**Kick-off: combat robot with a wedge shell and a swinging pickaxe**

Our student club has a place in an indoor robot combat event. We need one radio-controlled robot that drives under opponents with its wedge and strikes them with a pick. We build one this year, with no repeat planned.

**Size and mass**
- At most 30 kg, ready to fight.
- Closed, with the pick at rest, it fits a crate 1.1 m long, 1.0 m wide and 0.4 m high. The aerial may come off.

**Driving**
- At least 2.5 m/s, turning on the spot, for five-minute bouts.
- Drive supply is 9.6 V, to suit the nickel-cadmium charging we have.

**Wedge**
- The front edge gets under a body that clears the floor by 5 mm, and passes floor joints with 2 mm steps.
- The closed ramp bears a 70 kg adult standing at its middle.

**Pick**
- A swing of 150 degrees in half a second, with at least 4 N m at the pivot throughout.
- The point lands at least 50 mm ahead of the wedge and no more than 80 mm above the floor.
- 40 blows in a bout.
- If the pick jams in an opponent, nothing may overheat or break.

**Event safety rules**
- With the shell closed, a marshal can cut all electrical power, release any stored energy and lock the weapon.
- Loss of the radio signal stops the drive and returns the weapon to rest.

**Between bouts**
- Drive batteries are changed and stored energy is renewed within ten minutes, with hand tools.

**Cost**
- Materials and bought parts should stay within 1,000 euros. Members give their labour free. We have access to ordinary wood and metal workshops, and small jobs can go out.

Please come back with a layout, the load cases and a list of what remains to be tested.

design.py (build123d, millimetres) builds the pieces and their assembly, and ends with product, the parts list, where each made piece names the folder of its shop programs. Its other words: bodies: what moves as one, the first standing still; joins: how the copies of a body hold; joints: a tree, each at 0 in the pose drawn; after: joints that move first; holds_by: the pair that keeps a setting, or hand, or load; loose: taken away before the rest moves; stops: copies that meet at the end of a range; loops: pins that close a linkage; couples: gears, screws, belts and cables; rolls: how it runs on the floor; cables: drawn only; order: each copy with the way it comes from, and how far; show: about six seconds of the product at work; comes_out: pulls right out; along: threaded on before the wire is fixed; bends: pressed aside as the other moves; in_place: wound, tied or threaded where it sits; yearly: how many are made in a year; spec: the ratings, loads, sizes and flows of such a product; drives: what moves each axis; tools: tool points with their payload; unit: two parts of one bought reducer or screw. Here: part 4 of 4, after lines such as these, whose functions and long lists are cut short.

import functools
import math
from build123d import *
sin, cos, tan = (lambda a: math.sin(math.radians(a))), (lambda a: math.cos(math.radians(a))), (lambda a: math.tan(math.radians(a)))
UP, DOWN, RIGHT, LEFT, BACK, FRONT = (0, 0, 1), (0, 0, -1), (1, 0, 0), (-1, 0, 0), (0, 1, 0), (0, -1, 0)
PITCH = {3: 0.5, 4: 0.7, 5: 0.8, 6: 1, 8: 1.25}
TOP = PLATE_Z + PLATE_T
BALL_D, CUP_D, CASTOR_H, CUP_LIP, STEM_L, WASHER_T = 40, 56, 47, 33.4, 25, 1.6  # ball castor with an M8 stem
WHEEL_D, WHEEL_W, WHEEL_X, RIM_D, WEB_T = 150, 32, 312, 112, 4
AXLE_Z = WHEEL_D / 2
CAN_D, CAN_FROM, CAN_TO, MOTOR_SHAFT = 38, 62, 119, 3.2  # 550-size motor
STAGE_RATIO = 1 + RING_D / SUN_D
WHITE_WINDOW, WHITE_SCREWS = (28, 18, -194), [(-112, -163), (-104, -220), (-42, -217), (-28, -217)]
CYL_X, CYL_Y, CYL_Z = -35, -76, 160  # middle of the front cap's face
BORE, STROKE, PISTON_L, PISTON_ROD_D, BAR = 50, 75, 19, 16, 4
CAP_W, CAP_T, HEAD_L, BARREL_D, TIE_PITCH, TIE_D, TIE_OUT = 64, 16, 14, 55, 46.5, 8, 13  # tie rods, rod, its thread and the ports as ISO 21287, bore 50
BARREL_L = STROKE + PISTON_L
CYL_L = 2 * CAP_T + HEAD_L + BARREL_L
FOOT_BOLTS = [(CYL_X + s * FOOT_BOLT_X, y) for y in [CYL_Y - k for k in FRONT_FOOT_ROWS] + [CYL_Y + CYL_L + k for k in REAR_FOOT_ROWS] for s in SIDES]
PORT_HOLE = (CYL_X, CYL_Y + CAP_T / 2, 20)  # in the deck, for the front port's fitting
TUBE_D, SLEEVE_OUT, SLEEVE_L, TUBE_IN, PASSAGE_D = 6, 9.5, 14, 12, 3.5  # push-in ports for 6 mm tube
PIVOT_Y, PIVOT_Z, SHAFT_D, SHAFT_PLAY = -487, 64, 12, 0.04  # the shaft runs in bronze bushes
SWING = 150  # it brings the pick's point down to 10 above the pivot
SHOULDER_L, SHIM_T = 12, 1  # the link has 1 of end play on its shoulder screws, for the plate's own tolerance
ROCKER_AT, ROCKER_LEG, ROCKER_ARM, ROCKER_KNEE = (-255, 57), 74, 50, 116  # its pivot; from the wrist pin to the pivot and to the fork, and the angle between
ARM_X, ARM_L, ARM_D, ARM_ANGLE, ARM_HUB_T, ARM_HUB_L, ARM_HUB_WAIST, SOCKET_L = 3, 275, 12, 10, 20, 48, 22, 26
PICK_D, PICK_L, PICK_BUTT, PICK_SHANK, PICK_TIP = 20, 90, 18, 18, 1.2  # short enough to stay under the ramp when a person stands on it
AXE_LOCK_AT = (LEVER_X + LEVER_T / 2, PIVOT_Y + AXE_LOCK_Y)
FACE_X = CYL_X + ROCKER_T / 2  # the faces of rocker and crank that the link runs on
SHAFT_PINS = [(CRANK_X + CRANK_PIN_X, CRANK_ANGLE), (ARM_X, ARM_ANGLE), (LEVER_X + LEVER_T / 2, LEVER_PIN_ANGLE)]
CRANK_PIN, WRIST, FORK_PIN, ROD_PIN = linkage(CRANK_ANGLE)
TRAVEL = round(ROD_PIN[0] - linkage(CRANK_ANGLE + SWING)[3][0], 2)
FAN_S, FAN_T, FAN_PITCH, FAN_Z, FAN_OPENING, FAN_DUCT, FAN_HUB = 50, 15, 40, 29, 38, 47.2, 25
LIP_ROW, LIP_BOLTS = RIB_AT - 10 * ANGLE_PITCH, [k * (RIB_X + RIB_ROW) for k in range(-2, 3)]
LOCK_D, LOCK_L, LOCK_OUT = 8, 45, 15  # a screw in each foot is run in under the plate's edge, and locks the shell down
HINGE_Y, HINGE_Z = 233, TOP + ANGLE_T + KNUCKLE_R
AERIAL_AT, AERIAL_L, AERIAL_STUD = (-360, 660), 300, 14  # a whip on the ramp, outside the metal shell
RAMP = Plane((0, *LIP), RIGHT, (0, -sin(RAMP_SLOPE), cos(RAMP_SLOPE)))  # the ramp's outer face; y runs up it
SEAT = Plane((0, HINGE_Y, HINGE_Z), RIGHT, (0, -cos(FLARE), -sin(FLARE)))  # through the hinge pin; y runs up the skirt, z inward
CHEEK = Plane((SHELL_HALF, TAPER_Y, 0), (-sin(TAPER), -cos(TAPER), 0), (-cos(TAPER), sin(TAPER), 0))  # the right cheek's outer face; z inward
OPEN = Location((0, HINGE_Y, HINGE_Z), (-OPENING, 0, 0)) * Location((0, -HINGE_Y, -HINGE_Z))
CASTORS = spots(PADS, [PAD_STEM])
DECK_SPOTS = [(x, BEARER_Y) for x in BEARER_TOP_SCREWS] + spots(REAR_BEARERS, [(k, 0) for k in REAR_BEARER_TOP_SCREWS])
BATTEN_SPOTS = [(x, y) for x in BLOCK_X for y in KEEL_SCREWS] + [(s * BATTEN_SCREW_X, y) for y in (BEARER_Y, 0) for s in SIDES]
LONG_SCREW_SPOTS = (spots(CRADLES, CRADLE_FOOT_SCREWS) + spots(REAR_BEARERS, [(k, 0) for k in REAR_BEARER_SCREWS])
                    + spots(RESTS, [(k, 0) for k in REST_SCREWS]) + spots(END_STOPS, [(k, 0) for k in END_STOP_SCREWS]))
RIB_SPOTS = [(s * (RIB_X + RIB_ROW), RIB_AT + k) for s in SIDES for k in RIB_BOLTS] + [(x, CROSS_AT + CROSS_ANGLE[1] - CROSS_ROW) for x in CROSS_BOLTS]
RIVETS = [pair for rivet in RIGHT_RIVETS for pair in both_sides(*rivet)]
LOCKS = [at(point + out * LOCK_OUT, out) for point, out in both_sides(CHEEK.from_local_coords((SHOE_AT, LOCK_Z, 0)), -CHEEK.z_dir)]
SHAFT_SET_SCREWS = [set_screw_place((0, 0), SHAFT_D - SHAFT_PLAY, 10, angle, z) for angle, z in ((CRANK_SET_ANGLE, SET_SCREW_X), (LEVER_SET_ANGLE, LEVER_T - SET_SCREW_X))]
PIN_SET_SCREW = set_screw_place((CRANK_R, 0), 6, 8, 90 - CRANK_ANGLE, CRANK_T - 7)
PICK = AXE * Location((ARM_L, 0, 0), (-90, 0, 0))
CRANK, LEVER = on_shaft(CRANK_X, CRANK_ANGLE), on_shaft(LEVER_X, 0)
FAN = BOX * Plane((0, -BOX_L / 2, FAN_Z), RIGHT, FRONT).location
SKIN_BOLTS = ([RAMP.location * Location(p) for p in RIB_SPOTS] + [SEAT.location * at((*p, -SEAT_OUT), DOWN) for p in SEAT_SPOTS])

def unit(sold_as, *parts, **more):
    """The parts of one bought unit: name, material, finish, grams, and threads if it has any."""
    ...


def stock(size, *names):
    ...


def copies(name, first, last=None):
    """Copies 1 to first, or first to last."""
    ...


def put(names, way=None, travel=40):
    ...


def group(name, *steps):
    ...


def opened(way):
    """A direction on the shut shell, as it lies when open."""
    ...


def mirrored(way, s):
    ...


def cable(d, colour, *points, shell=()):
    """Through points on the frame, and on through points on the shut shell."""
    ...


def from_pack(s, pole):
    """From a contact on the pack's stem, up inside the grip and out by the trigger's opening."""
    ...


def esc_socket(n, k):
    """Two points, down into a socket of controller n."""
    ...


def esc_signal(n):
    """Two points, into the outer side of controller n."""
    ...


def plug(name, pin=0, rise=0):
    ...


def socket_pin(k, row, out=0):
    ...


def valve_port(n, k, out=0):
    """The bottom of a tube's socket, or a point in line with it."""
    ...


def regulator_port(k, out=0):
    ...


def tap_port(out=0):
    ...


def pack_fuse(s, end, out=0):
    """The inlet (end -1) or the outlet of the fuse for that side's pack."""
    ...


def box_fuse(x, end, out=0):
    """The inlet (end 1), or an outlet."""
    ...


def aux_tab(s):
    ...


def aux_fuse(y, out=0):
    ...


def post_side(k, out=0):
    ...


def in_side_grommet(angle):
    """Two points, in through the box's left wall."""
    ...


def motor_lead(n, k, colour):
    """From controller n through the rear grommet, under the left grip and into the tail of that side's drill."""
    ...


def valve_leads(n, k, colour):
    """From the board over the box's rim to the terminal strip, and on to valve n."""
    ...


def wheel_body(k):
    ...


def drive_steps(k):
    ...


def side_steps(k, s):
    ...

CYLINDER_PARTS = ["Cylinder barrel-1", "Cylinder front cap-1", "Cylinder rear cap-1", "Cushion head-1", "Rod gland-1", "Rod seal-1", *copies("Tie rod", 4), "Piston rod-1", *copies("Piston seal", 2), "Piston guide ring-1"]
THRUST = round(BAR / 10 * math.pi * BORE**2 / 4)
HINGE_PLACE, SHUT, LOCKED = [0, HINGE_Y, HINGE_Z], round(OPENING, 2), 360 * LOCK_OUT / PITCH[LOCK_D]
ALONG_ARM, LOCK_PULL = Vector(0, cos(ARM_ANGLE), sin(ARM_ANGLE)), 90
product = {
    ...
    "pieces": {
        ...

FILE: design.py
        **unit("shim ring 8 x 14 x 1, steel, DIN 988", ("Link washer", "steel", "steel", 0.8)),
        **unit("slotted spring pin ISO 8752 4 x 18, heavy duty", ("Hub pin", "spring steel", "oiled spring steel", 1.1)),
        **unit("slotted spring pin ISO 8752 4 x 20, heavy duty", ("Arm pin", "spring steel", "oiled spring steel", 1.2)),
        **unit("slotted spring pin ISO 8752 4 x 30, heavy duty", ("Shaft pin", "spring steel", "oiled spring steel", 1.8)),
        **unit("blind rivet 4 x 8, dome, aluminium, grip 3 to 5", ("Shell rivet", "aluminium AlMg3.5", "aluminium", 0.7), set=True),
        **stock("WOOD 4x20", "Pad screw", "Batten screw"), **stock("WOOD 4x30", "Base screw", "Grip screw", "Deck screw"), **stock("WOOD 4x40", "Stay screw"), **stock("WOOD 4x50", "Bearer screw"),
        **stock("TAPPING 2.9x13", "Valve screw", "Strip screw"),
        **stock("ISO10642 M4x12", "Pillar screw"), **stock("ISO10642 M4x16", "Socket screw", "Leg top screw", "Lip screw"), **stock("ISO10642 M4x20", "Regulator screw"),
        **stock("ISO10642 M5x16", "Bracket screw", "Box screw", "Tail screw"), **stock("ISO10642 M5x20", "Guide plate screw", "Hinge screw"), **stock("ISO10642 M5x25", "Foot screw"),
        **stock("ISO10642 M5x35", "Chock screw"), **stock("ISO10642 M5x55", "Post screw"), **stock("ISO10642 M6x45", "Block screw"),
        **stock("ISO4017 M5x30", "Wheel bolt"), **stock("ISO4017 M5x10", "Shaft set screw"), **stock("ISO4017 M5x8", "Pin set screw"), **stock("ISO7380 M6x20", "Rocker foot screw"),
        **stock("ISO7380 M5x12", "Skin screw", "Shell foot screw", "Rib tab screw"), **stock("ISO7380 M5x16", "Leaf screw"), **stock("ISO7380 M8x45", "Shell lock screw"),
        **stock("ISO7045 M3x6", "Board screw"), **stock("ISO7045 M4x25", "Fan screw"), **stock("ISO4762 M3x8", "Sink screw"),
        **stock("ISO7040 M5", "Wheel nut", "Bracket nut", "Post nut", "Rib tab nut", "Foot nut", "Chock nut", "Box nut", "Tail nut", "Hinge nut", "Skin nut", "Leaf nut"),
        **stock("ISO7040 M8", "Castor nut", "Aerial nut"), **stock("ISO4032 M8", "Tie nut"), **stock("ISO10511 M4", "Fan nut", "Lip nut"), **stock("CLINCH M4", "Leg nut"),
        **stock("ISO4035 M12x1.25", "Rod lock nut"), **stock("ISO7040 M6", "Fork nut"), **stock("ISO4035 M6", "Buffer nut"), **stock("ISO7089 M6", "Fork washer", "Rocker foot washer", "Buffer washer"),
        **stock("ISO7089 M5", "Post washer", "Chock washer"), **stock("ISO7089 M8", "Castor washer"), **stock("STANDOFF M3x8", "Standoff"),
    },
    "bodies": {
        "frame": ["Baseplate-1"],
        "right wheel": wheel_body(1), "left wheel": wheel_body(2),
        "right armature": ["Drill armature-1"], "left armature": ["Drill armature-2"], "right planets": ["First planet stage-1"], "left planets": ["First planet stage-2"],
        "right castor": ["Castor ball-1"], "left castor": ["Castor ball-2"], "fan": ["Fan rotor-1"],
        "piston": ["Piston rod-1", *copies("Piston seal", 2), "Piston guide ring-1", "Rod lock nut-1", "Rod eye-1", "Fork pin-1", "Fork washer-1", "Fork nut-1"],
        "drag link": ["Drag link-1"], "link": ["Link-1"], "axe lock": ["Axe lock pin-1"],
        "rocker": ["Rocker-1", "Rocker bush-1", "Fork pin-2", "Fork washer-2", "Fork nut-2", "Link pin-2", "Link washer-2"],
        "axe": ["Axe shaft-1", "Crank-1", "Arm hub-1", "Rest lever-1", *copies("Shaft pin", 3), *copies("Shaft set screw", 2), "Pin set screw-1", "Axe arm-1", "Pick-1", *copies("Arm pin", 2), "Link pin-1", "Link washer-1"],
        "shell": ["Shell skin-1", "Right shell side-1", "Left shell side-1", "Hinge angle-1", "Cross angle-1", "Rib angle-1", "Left rib angle-1", *copies("Shell rivet", len(RIVETS)), *copies("Moving hinge leaf", 2),
                  *copies("Shell foot", 2), *copies("Skin screw", len(SKIN_BOLTS)), *copies("Skin nut", len(SKIN_BOLTS)), *copies("Leaf screw", 4), *copies("Leaf nut", 4), *copies("Shell foot screw", 4),
                  *copies("Rib tab screw", 2), *copies("Rib tab nut", 2), "Lip strip-1", *copies("Lip screw", len(LIP_BOLTS)), *copies("Lip nut", len(LIP_BOLTS)), "Aerial base-1", "Aerial whip-1", "Aerial nut-1"],
        "right lock": ["Shell lock screw-1"], "left lock": ["Shell lock screw-2"],
    },
    "joins": [
        # wood is glued bare and painted afterwards; each piece lists its own coat
        *[[name, "Baseplate-1", "glue"] for name in (*copies("Drill saddle", 2), "Chock-1", *copies("Battery cleat", 4), "Axe buffer-1", *copies("Keel", 2), "Cross batten-1", "Axle batten-1",
                                                   "Buffer pad-1", *copies("Bottle stop", 2))],
        *[[f"Chuck-{k}", f"Axle-{k}", "clamp"] for k in (1, 2)], ["Drill clip-1", "Blue drill cover-1", "clamp"], ["Drill clip-2", "Grey drill cover-1", "clamp"],
        *[[f"Hub pin-{k}", f"Wheel hub-{k}", "press"] for k in (1, 2)], *[[f"Axle bush-{k}", f"Axle bracket-{k}", "press"] for k in (1, 2, 3, 4)],
        *[[f"Pivot bush-{k}", f"Pivot block-{k}", "press"] for k in (1, 2)], *[[f"Shaft pin-{k}", "Axe shaft-1", "press"] for k in (1, 2, 3)], *[[f"Arm pin-{k}", "Axe arm-1", "press"] for k in (1, 2)],
        *[[f"Standoff-{k}", "Electronics box-1", "press"] for k in (1, 2, 3, 4)], *[[f"Leg nut-{k}", "Deck leg-1", "press"] for k in (1, 2)], ["Rocker bush-1", "Rocker-1", "press"],
        *[[f"Bottle tie-{k}", "Air bottle-1", "tie"] for k in (1, 2)], *[[f"Battery band-{k}", name, "tie"] for k in (1, 2) for name in ("Auxiliary battery-1", "Baseplate-1")],
        ["Regulator knob-1", "Regulator-1", "press"],
        *[[name, "Electronics box-1", "glue"] for name in ("Speed controller-1", "Speed controller-2", "Receiver pad-1")], ["Radio receiver-1", "Receiver pad-1", "glue"], ["Fuse holder-1", "Radio receiver-1", "glue"],
        ["Auxiliary fuse holder-1", "Auxiliary battery-1", "glue"],
    ],
    "joints": [
        *[{"name": f"{side} {name}", "type": "hinge", "on": "frame", "moves": f"{side} {name}", "at": [s * x, 0, AXLE_Z], "axis": [1, 0, 0]}
          for side, s in (("right", 1), ("left", -1)) for name, x in (("wheel", WHEEL_X + WHEEL_W / 2), ("armature", CAN_TO - 20), ("planets", CAN_TO + 10))],
        *[{"name": f"{side} castor", "type": "hinge", "on": "frame", "moves": f"{side} castor", "at": [x, y, BALL_D / 2], "axis": [1, 0, 0]} for side, (x, y) in zip(("right", "left"), CASTORS)],
        {"name": "fan", "type": "hinge", "on": "frame", "moves": "fan", "at": list(FAN.position), "axis": [0, 1, 0]},
        {"name": "axe lock", "type": "slide", "on": "frame", "moves": "axe lock", "at": [*AXE_LOCK_AT, PIVOT_Z], "axis": [0, 0, 1], "range": [0, LOCK_PULL], "loose": True},
        {"name": "piston", "type": "slide", "on": "frame", "moves": "piston", "at": [CYL_X, CYL_Y, CYL_Z], "axis": [0, -1, 0], "range": [0, TRAVEL], "after": {"axe lock": LOCK_PULL}},
        {"name": "drag link", "type": "hinge", "on": "piston", "moves": "drag link", "at": [CYL_X, *ROD_PIN], "axis": [1, 0, 0]},
        {"name": "rocker", "type": "hinge", "on": "frame", "moves": "rocker", "at": [CYL_X, *ROCKER_AT], "axis": [1, 0, 0]},
        {"name": "link", "type": "hinge", "on": "rocker", "moves": "link", "at": [FACE_X + SHOULDER_L / 2, *WRIST], "axis": [1, 0, 0]},
        {"name": "axe", "type": "hinge", "on": "frame", "moves": "axe", "at": [ARM_X, PIVOT_Y, PIVOT_Z], "axis": [1, 0, 0], "range": [0, SWING], "after": {"axe lock": LOCK_PULL}},
        # open, the shell lies on the floor, and that ends its range; its own stop, on the tail angle, comes 3 degrees later
        {"name": "shell", "type": "hinge", "on": "frame", "moves": "shell", "at": HINGE_PLACE, "axis": [1, 0, 0], "range": [0, SHUT], "holds_by": "hand"},
        *[{"name": f"{side} lock", "type": "screw", "on": "shell", "moves": f"{side} lock", "at": list((OPEN * place).position), "axis": list(-Plane(OPEN * place).z_dir), "pitch": PITCH[LOCK_D],
           "range": [LOCKED - 360 * LOCK_L / PITCH[LOCK_D], LOCKED], "after": {"shell": SHUT}, "comes_out": True} for side, place in zip(("right", "left"), LOCKS)],
    ],
    "loops": [{"between": ["drag link", "rocker"], "at": [CYL_X, *FORK_PIN], "axis": [1, 0, 0]}, {"between": ["link", "axe"], "at": [FACE_X + SHOULDER_L / 2, *CRANK_PIN], "axis": [1, 0, 0]}],
    "stops": [{"joint": "piston", "at": 0, "between": ["Rest lever-1", "Axe buffer-1"]}, {"joint": "piston", "at": TRAVEL, "between": ["Arm hub-1", "Blow buffer-1"]},
              *[{"joint": "shell", "at": SHUT, "between": [foot, "Baseplate-1"]} for foot in copies("Shell foot", 2)],
              *[{"joint": f"{side} lock", "at": LOCKED, "between": [f"Shell lock screw-{k}", f"{side.title()} shell side-1"]} for k, side in ((1, "right"), (2, "left"))]],
    "bends": [["Axe buffer-1", "Rest lever-1"], ["Blow buffer-1", "Arm hub-1"]],
    "couples": [couple for k, side in ((1, "right"), (2, "left")) for couple in (
        {"follows": f"{side} planets", "drive": f"{side} wheel", "ratio": STAGE_RATIO, "between": [f"First planet stage-{k}", f"Spindle stage-{k}"], "unit": True},
        {"follows": f"{side} armature", "drive": f"{side} planets", "ratio": STAGE_RATIO, "between": [f"Drill armature-{k}", f"First planet stage-{k}"], "unit": True})],
    # 550 motor: 14,400 rpm, 0.05 N m lasting and 0.3 N m at stall, through 36:1 at 80%. 400 rpm is 3.1 m/s. The drills' triggers are bypassed and their clutches locked.
    "drives": [*[{"joint": f"{side} wheel", "by": [f"Drill motor-{k}", f"Drill armature-{k}"], "rated": 1.4, "peak": 8.6, "speed": 2400, "brake": False} for k, side in ((1, "right"), (2, "left"))],
               {"joint": "piston", "by": ["Cylinder barrel-1", "Piston rod-1"], "rated": round(0.9 * THRUST), "peak": THRUST, "speed": 300, "brake": False}],
    "tools": [{"on": "Pick-1", "at": list((PICK * Location((0, 0, PICK_L))).position), "payload_kg": 0}],
    "rolls": {"along": [0, -1, 0], "wheels": [["right wheel", "Tyre-1"], ["left wheel", "Tyre-2"], ["right castor", "Castor ball-1"], ["left castor", "Castor ball-2"]]},
    # Auxiliary rail: lead-acid battery, 12 V, 1 A -> 3 A fuse -> removable link -> 2 A fuse -> switch board -> strike valve and return valve (0.4 A each, by the terminal strip), fan (0.12 A).
    # That battery charges with the link out, by the first post (behind its 3 A fuse) and the third (its minus); the second, behind the link and a 1 A fuse, shows a meter whether the robot is live.
    # Radio rail: 5 V, 50 mA from the switch board -> receiver; its channels 1 and 2 go to the controllers, channel 3 to the board. With no pulses, drives and valves drop out.
    # Pulling the link cuts every rail. At rest the return valve, unpowered, holds the axe back. There are no brakes, encoders or sensors.
    # Air: bottle, filled to 70 bar (48 blows) -> tap, 8 bar -> regulator, 4 bar -> strike valve -> rear port, and return valve -> front port.
    # The board powers both valves only for the blow. When off, the strike valve vents the rear end and the return valve fills the front end.
    "cables": [
        cable(4.5, "red", *from_pack(-1, 1), (-178, -52, 78), (-202, -64, 59), pack_fuse(-1, -1, 6), pack_fuse(-1, -1)),
        cable(4.5, "red", *from_pack(1, 1), (171, -52, 61), (159, -67, 45), (100, -57, 45), (-102, -58, 45), (-162, -58, 45), (-200, -78, 46), pack_fuse(1, -1, 6), pack_fuse(1, -1)),
        cable(4.5, "red", pack_fuse(-1, 1), pack_fuse(-1, 1, 6), (-296, -84, 46), socket_pin(1, 0, 14), socket_pin(1, 0)),
        cable(4.5, "red", pack_fuse(1, 1), pack_fuse(1, 1, 6), (-292, -94, 46), socket_pin(2, 0, 14), socket_pin(2, 0)),
        cable(4.5, "red", socket_pin(1, 1), socket_pin(1, 1, 5), (-316, -122, 70), (-315, -129, 89), (-321, -197, 84), *in_side_grommet(210), (-269, -225, 80), *esc_socket(0, 1)),
        cable(4.5, "white", socket_pin(2, 1), socket_pin(2, 1, 5), (-306, -128, 70), (-304, -139, 84), (-311, -186, 65), (-326, -210, 45), (-340, -238, 52), (-330, -264, 72), (-292, -279, 98), (-236, -287, 103),
              (-190, -283, 106), (-175, -256, 112), (-188, -228, 120), (-212, -221, 104), (-218, -226, 80), *esc_socket(1, 1)),
        cable(4.5, "black", *from_pack(-1, -1), (-180, -50, 71), (-215, -52, 66), (-270, -70, 66), (-297, -112, 72), (-300, -161, 84), (-313, -203, 84), *in_side_grommet(330), (-273, -221, 74), *esc_socket(0, 0)),
        cable(4.5, "black", *from_pack(1, -1), (163, -52, 57), (150, -60, 45), (99, -51, 45), (-100, -50, 47), (-170, -52, 45), (-215, -54, 48), (-272, -64, 60), (-304, -108, 76), (-306, -160, 95), (-316, -202, 95),
              *in_side_grommet(90), (-250, -223, 92), (-231, -225, 78), *esc_socket(1, 0)),
        motor_lead(0, 0, "yellow"), motor_lead(0, 1, "blue"), motor_lead(1, 0, "yellow"), motor_lead(1, 1, "blue"),
        cable(2, "red", aux_tab(-1), aux_fuse(3, 15), aux_fuse(3)),
        cable(2, "red", aux_fuse(-3), aux_fuse(-4, 15), (-226, 96, 99), (-238, 82, 70), (-240, 50, 44), (-241, -24, 44), (-296, -70, 44), socket_pin(0, 0, 20), socket_pin(0, 0)),
        cable(2, "white", socket_pin(0, 1), socket_pin(0, 1, 6), (-321, -116, 70), (-308, -110, 100), (-282, -112, 112), (-245, -122, 116), (-226, -146, 102), box_fuse(0, 1, 6), box_fuse(0, 1)),
        cable(2, "red", box_fuse(5, -1), box_fuse(5, -1, 4), (-211, -211, 97), (-199, -202, 96), (-202, -176, 92), plug("supply", 1, 26), plug("supply", 1)),
        cable(2, "black", aux_tab(1), (-146, 120, 102), (-215, 121, 102), (-234, 104, 98), (-234, 80, 66), (-234, 50, 44), (-232, -20, 44), (-224, -64, 80), (-216, -106, 109), (-205, -124, 112),
              plug("supply", -1, 34), plug("supply", -1)),
        cable(2.5, "#c8603c", socket_pin(0, 0), socket_pin(0, 0, 6), (-329, -122, 60), (-326, -136, 90), (-306, -168, 108), (-284, -205, 119), (-240, -238, 118), (-211, -268, 112), (-188, -296, 92), (-164, -312, 56),
              (-155, -345, 47), post_side(0, 6), post_side(0)),
        cable(2.5, "#a8402c", box_fuse(-5, -1), box_fuse(-5, -1, 4), (-224, -214, 104), (-200, -212, 113), (-172, -216, 108), (-165, -250, 60), (-136, -274, 45), (-114, -294, 48), post_side(1, 6), post_side(1)),
        cable(2.5, "#8a4a34", aux_tab(1), (-144, 126, 102), (-216, 127, 101), (-240, 104, 84), (-246, 58, 44), (-242, -20, 44), (-286, -70, 52), (-296, -118, 56), (-298, -170, 44), (-304, -222, 50), (-320, -252, 56), (-316, -285, 46),
              post_side(2, 6), post_side(2)),
        *valve_leads(0, 0, "orange"), *valve_leads(0, 1, "white"), *valve_leads(1, 0, "purple"), *valve_leads(1, 1, "white"),
        *[cable(1.2, colour, (-230 + 2 * k, -278, TOP + FAN_Z + FAN_S / 2), (-229 + 2 * k, -277, 108), (-215 + 2 * k, -262, 112), (-196 + 2 * k, -215, 106), plug("fan", k, 30), plug("fan", k)) for k, colour in ((1, "red"), (-1, "black"))],
        cable(1.5, "orange", (-272, -200, 97.5), (-273, -203, 110), (-280, -218, 108), (-285, -234, 92), (-288, -238, 77), *esc_signal(0)),
        cable(1.5, "blue", (-264, -200, 97.5), (-262, -203, 112), (-236, -222, 110), (-196, -226, 100), (-184, -237, 80), *esc_signal(1)),
        cable(1.5, "orange", (-256, -200, 97.5), (-252, -200, 112), (-215, -204, 112), plug("radio", 0, 36), plug("radio")),
        # the aerial's coaxial lead crosses to the shell along the hinge's axis, so that it only twists there
        cable(2.8, "black", (-276, -139, 96), (-276, -134, 96), (-274, -121, 108), (-268, -114, 113), (-258, -66, 76), (-249, -20, 46), (-249, 70, 44), (-248, 150, 44), (-232, 186, 47), (-228, 216, 48), (-244, HINGE_Y, HINGE_Z), (-256, HINGE_Y, HINGE_Z),
              shell=[(-300, HINGE_Y, HINGE_Z), (-360, HINGE_Y, HINGE_Z), (-392, 222, 70), (-392, 180, 170), (-392, 120, 262), (-388, 20, 282), (-368, -56, 240), *[RAMP.from_local_coords((*AERIAL_AT, -AERIAL_STUD - k)) for k in (6, 0)]]),
        cable(TUBE_D, "black", tap_port(), tap_port(14), (99, 114, 146), (77, 124, 139), (58, 106, 129), regulator_port(0, 25), regulator_port(0, 13), regulator_port(0)),
        cable(TUBE_D, "black", regulator_port(1), regulator_port(1, 13), regulator_port(1, 22), (47, 97, 137), (25, 107, 135), (7, 90, 130), valve_port(1, 0, 50), valve_port(1, 0)),
        cable(TUBE_D, "black", regulator_port(2), regulator_port(2, 13), regulator_port(2, 26), (41, 116, 128), (10, 136, 120), (-60, 138, 118), (-102, 119, 130), valve_port(0, 0, 60), valve_port(0, 0)),
        cable(TUBE_D, "black", valve_port(0, 1), valve_port(0, 1, 60), (-78, 112, 131), (-54, 127, 150), (-37, 108, CYL_Z), (CYL_X, 88, CYL_Z), (CYL_X, CYL_Y + CYL_L + 4, CYL_Z)),
        cable(TUBE_D, "black", valve_port(1, 1), valve_port(1, 1, 72), (29, 116, 126), (17, 132, 95), (1, 109, 78), (-4, 41, 91), (-4, -8, 86), (-19, -44, 72), (-35, -68, 97), (CYL_X, PORT_HOLE[1], 106), (CYL_X, PORT_HOLE[1], CYL_Z - CAP_W / 2 - 4)),
    ],
    # Machine screws have nylon-insert nuts, or go in with medium thread locker; the shell's two lock screws are only done up tight on the cheeks.
    "order": [
        put("Baseplate-1"), put("Chock-1", UP), put("Chock screw-1", DOWN), put("Chock washer-1", UP), put("Chock nut-1", UP),
        put(copies("Keel", 2), DOWN), put(["Cross batten-1", "Axle batten-1", "Buffer pad-1"], DOWN), put(copies("Batten screw", len(BATTEN_SPOTS)), UP),
        put(copies("Castor pad", 2), UP), put(copies("Pad screw", 8), DOWN),
        *[put([f"Castor cup-{k}", f"Castor ball-{k}"], DOWN, 60) for k in (1, 2)], put(copies("Castor washer", 2), UP), put(copies("Castor nut", 2), UP),
        put(copies("Drill saddle", 2) + copies("Grip cradle", 2) + ["Deck bearer-1"] + copies("Rear bearer", 2) + copies("Bottle rest", 2) + copies("Battery cleat", 4), UP), put(copies("Bottle stop", 2), UP),
        put(copies("Base screw", len(LONG_SCREW_SPOTS)), DOWN), put(copies("Bearer screw", 2), DOWN, 60),
        put("Stay post-1", UP), put("Stay-1", UP), put("Post screw-1", UP, 70), put("Post washer-1", DOWN), put("Post nut-1", DOWN), put("Stay screw-1", BACK, 45),
        *drive_steps(1), *drive_steps(2), put(copies("Bracket screw", 8), DOWN), put(copies("Bracket nut", 8), UP, 15),
        {"put": copies("Drill clip", 2), "in_place": "threaded"}, put(copies("Grip plate", 2), UP), put(copies("Grip screw", 4), UP),
        put(["Auxiliary battery-1", "Vent cover-1"], UP), put("Auxiliary fuse holder-1", UP), {"put": copies("Battery band", 2), "in_place": "threaded"},
        put(["Link socket-1", "Removable link-1"], UP), put("Pack fuse holder-1", UP), put(copies("Socket screw", 4), DOWN),
        # the whole air side is built on the deck, and goes on or comes off with it
        group("deck", put("Deck-1"), put("Guide plate-1", UP), put(copies("Guide plate screw", len(WHITE_SCREWS)), DOWN), put(["Regulator-1", "Regulator knob-1"], UP), put(copies("Regulator screw", 2), DOWN),
              group("cylinder", put(CYLINDER_PARTS), put("Front foot-1", FRONT, 70), put("Rear foot-1", BACK), put(copies("Tie nut", 4), FRONT, 20), put(copies("Tie nut", 5, 8), BACK, 20),
                    put("Air fitting-1", BACK), put("Air fitting-2", DOWN), put("Rod lock nut-1", FRONT), put("Rod eye-1", FRONT), put("Drag link-1", FRONT),
                    put("Fork pin-1", LEFT), put("Fork washer-1", RIGHT, 15), put("Fork nut-1", RIGHT, 15)),
              put("@cylinder", UP, 80), put(copies("Foot screw", len(FOOT_BOLTS)), DOWN), put(copies("Foot nut", len(FOOT_BOLTS)), UP, 12),
              put(["Strike valve-1", "Valve coil-1"], UP), put(["Return valve-1", "Valve coil-2"], UP), put(copies("Valve screw", 4), UP), put("Terminal strip-1", UP), put(copies("Strip screw", 2), UP)),
        put("@deck", UP, 100), put(copies("Deck screw", len(DECK_SPOTS)), UP),
        group("leg", put("Deck leg-1"), put(copies("Leg nut", 2), DOWN, 10)), put("@leg", FRONT, 60), put(copies("Leg top screw", 2), UP, 25),
        group("rocker", put("Rocker-1"), put("Rocker bush-1", LEFT, 20), put("Rocker foot-1", RIGHT, 20), put("Rocker pin-1", LEFT)), put("@rocker", FRONT, 60),
        put(copies("Rocker foot washer", 2), DOWN), put(copies("Rocker foot screw", 2), DOWN), put("Fork pin-2", LEFT), put("Fork washer-2", RIGHT, 15), put("Fork nut-2", RIGHT, 15),
        group("axe", put("Axe shaft-1"), put("Crank-1", LEFT, 60), put("Link washer-1", RIGHT, 15), put("Link-1", RIGHT, 15), put("Link pin-1", RIGHT), put("Arm hub-1", RIGHT, 70), put("Rest lever-1", RIGHT, 50),
              *[put(f"Shaft pin-{k + 1}", (0, -sin(a), cos(a)), 50) for k, (_, a) in enumerate(SHAFT_PINS)],
              *[put(name, Plane(place).z_dir, 15) for name, place in (("Shaft set screw-1", CRANK * SHAFT_SET_SCREWS[0]), ("Shaft set screw-2", LEVER * SHAFT_SET_SCREWS[1]), ("Pin set screw-1", CRANK * PIN_SET_SCREW))],
              group("left block", put("Pivot block-1"), put("Pivot bush-1", RIGHT, 25)), put("@left block", LEFT),
              group("right block", put("Pivot block-2"), put("Pivot bush-2", LEFT, 25)), put("@right block", RIGHT)),
        put("Axe buffer-1", UP), put(["Blow buffer-1", "Buffer stud-1"], UP), put("Buffer washer-1", DOWN), put("Buffer nut-1", DOWN),
        put("@axe", UP, 100), put(copies("Block screw", 4), DOWN, 60), put("Link washer-2", FRONT, 30), put("Link pin-2", RIGHT, 30),
        group("arm", put("Axe arm-1"), put("Pick-1", ALONG_ARM), put("Arm pin-2", RIGHT, 30)), {"put": ["@arm"], "path": [list(ALONG_ARM * (SOCKET_L + 1)), [0, 0, 100]]},
        put("Arm pin-1", ALONG_ARM.rotate(Axis.X, 90), 30), put("Axe lock pin-1", UP, LOCK_PULL),
        put(["Air bottle-1", "Bottle tap-1"], UP, 60), {"put": copies("Bottle tie", 2), "in_place": "threaded"},
        group("box", put("Electronics box-1"), put(copies("Standoff", 4), DOWN, 15), put("Grommet-1", BACK, 15), put("Grommet-2", LEFT, 15),
              put(["Fan frame-1", "Fan rotor-1"], FRONT), put(copies("Fan screw", 4), FRONT), put(copies("Fan nut", 4), BACK, 12)),
        put("@box", UP, 80), put(copies("Box screw", 2), DOWN), put(copies("Box nut", 2), UP, 70),
        put("Switch board-1", UP, 70), put(copies("Board screw", 4), UP, 70), put(copies("Speed controller", 2), UP, 70), put(copies("Heat sink", 2), UP), put(copies("Sink screw", 4), UP),
        put("Receiver pad-1", UP, 70), put("Radio receiver-1", UP), put("Fuse holder-1", UP),
        put(copies("Charging post", 3), UP), put(copies("Pillar screw", 3), DOWN),
        put("Tail angle-1", UP), put(copies("Tail screw", 3), DOWN), put(copies("Tail nut", 3), UP),
        group("shell", put("Shell skin-1"), put("Hinge angle-1", opened(SEAT.z_dir)), put(copies("Skin screw", len(RIB_SPOTS) + 1, len(SKIN_BOLTS)), opened(-SEAT.z_dir), 20),
              put(copies("Skin nut", len(RIB_SPOTS) + 1, len(SKIN_BOLTS)), opened(SEAT.z_dir), 15), put("Cross angle-1", opened(-RAMP.z_dir)), put(["Rib angle-1", "Left rib angle-1"], opened(-RAMP.z_dir)),
              put(copies("Skin screw", len(RIB_SPOTS)), opened(RAMP.z_dir), 20), put(copies("Skin nut", len(RIB_SPOTS)), opened(-RAMP.z_dir), 15),
              put(copies("Rib tab screw", 2), opened(-RAMP.y_dir), 14), put(copies("Rib tab nut", 2), opened(RAMP.y_dir), 10),
              put("Lip strip-1", opened(RAMP.z_dir)), put(copies("Lip screw", len(LIP_BOLTS)), opened(RAMP.z_dir), 20), put(copies("Lip nut", len(LIP_BOLTS)), opened(-RAMP.z_dir), 15),
              put(["Aerial base-1", "Aerial whip-1"], opened(RAMP.z_dir)), put("Aerial nut-1", opened(-RAMP.z_dir), 20),
              *side_steps(1, 1), *side_steps(2, -1),
              *[put([f"Moving hinge leaf-{k}", f"Fixed hinge leaf-{k}"], opened(SEAT.z_dir)) for k in (1, 2)], put(copies("Leaf screw", 4), opened(-SEAT.z_dir), 20), put(copies("Leaf nut", 4), opened(SEAT.z_dir), 15)),
        put("@shell", BACK, 120), put(copies("Hinge screw", 4), DOWN), put(copies("Hinge nut", 4), UP),
        put("Shell lock screw-1", opened(-CHEEK.z_dir)), put("Shell lock screw-2", opened(mirrored(-CHEEK.z_dir, -1))),
    ],
    "show": [{"move": {"axe lock": LOCK_PULL}, "seconds": 0.4}, {"move": {"piston": TRAVEL}, "seconds": 0.6}, {"move": {"piston": 0}, "seconds": 0.6}, {"move": {"shell": SHUT}, "seconds": 1.2},
             {"move": {"right lock": LOCKED, "left lock": LOCKED}, "seconds": 0.5}, {"move": {"roll": 400}, "seconds": 1}, {"move": {"piston": TRAVEL}, "seconds": 0.4}, {"move": {"roll": 0}, "seconds": 1},
             {"move": {"piston": 0}, "seconds": 0.6}],
    "spec": {"grams": 27000, "volts": 9.6, "use": "vehicle, indoor",
             "work": [{"drive": "piston", "by": "fluid", "out": "axe", "travel": SWING, "newtons": 4000, "rated": THRUST}],
             "flows": [{"of": "air", "bar": BAR, "in": [CYL_X, CYL_Y + CYL_L + 14, CYL_Z], "out": [CYL_X, CYL_Y + CAP_T + BARREL_L + 4, CYL_Z], "bore": 4},
                       {"of": "air", "bar": BAR, "in": [CYL_X, PORT_HOLE[1], CYL_Z - CAP_W / 2 - 14], "out": [CYL_X, CYL_Y + CAP_T + 20, CYL_Z - BORE / 3], "bore": 2}]},
}
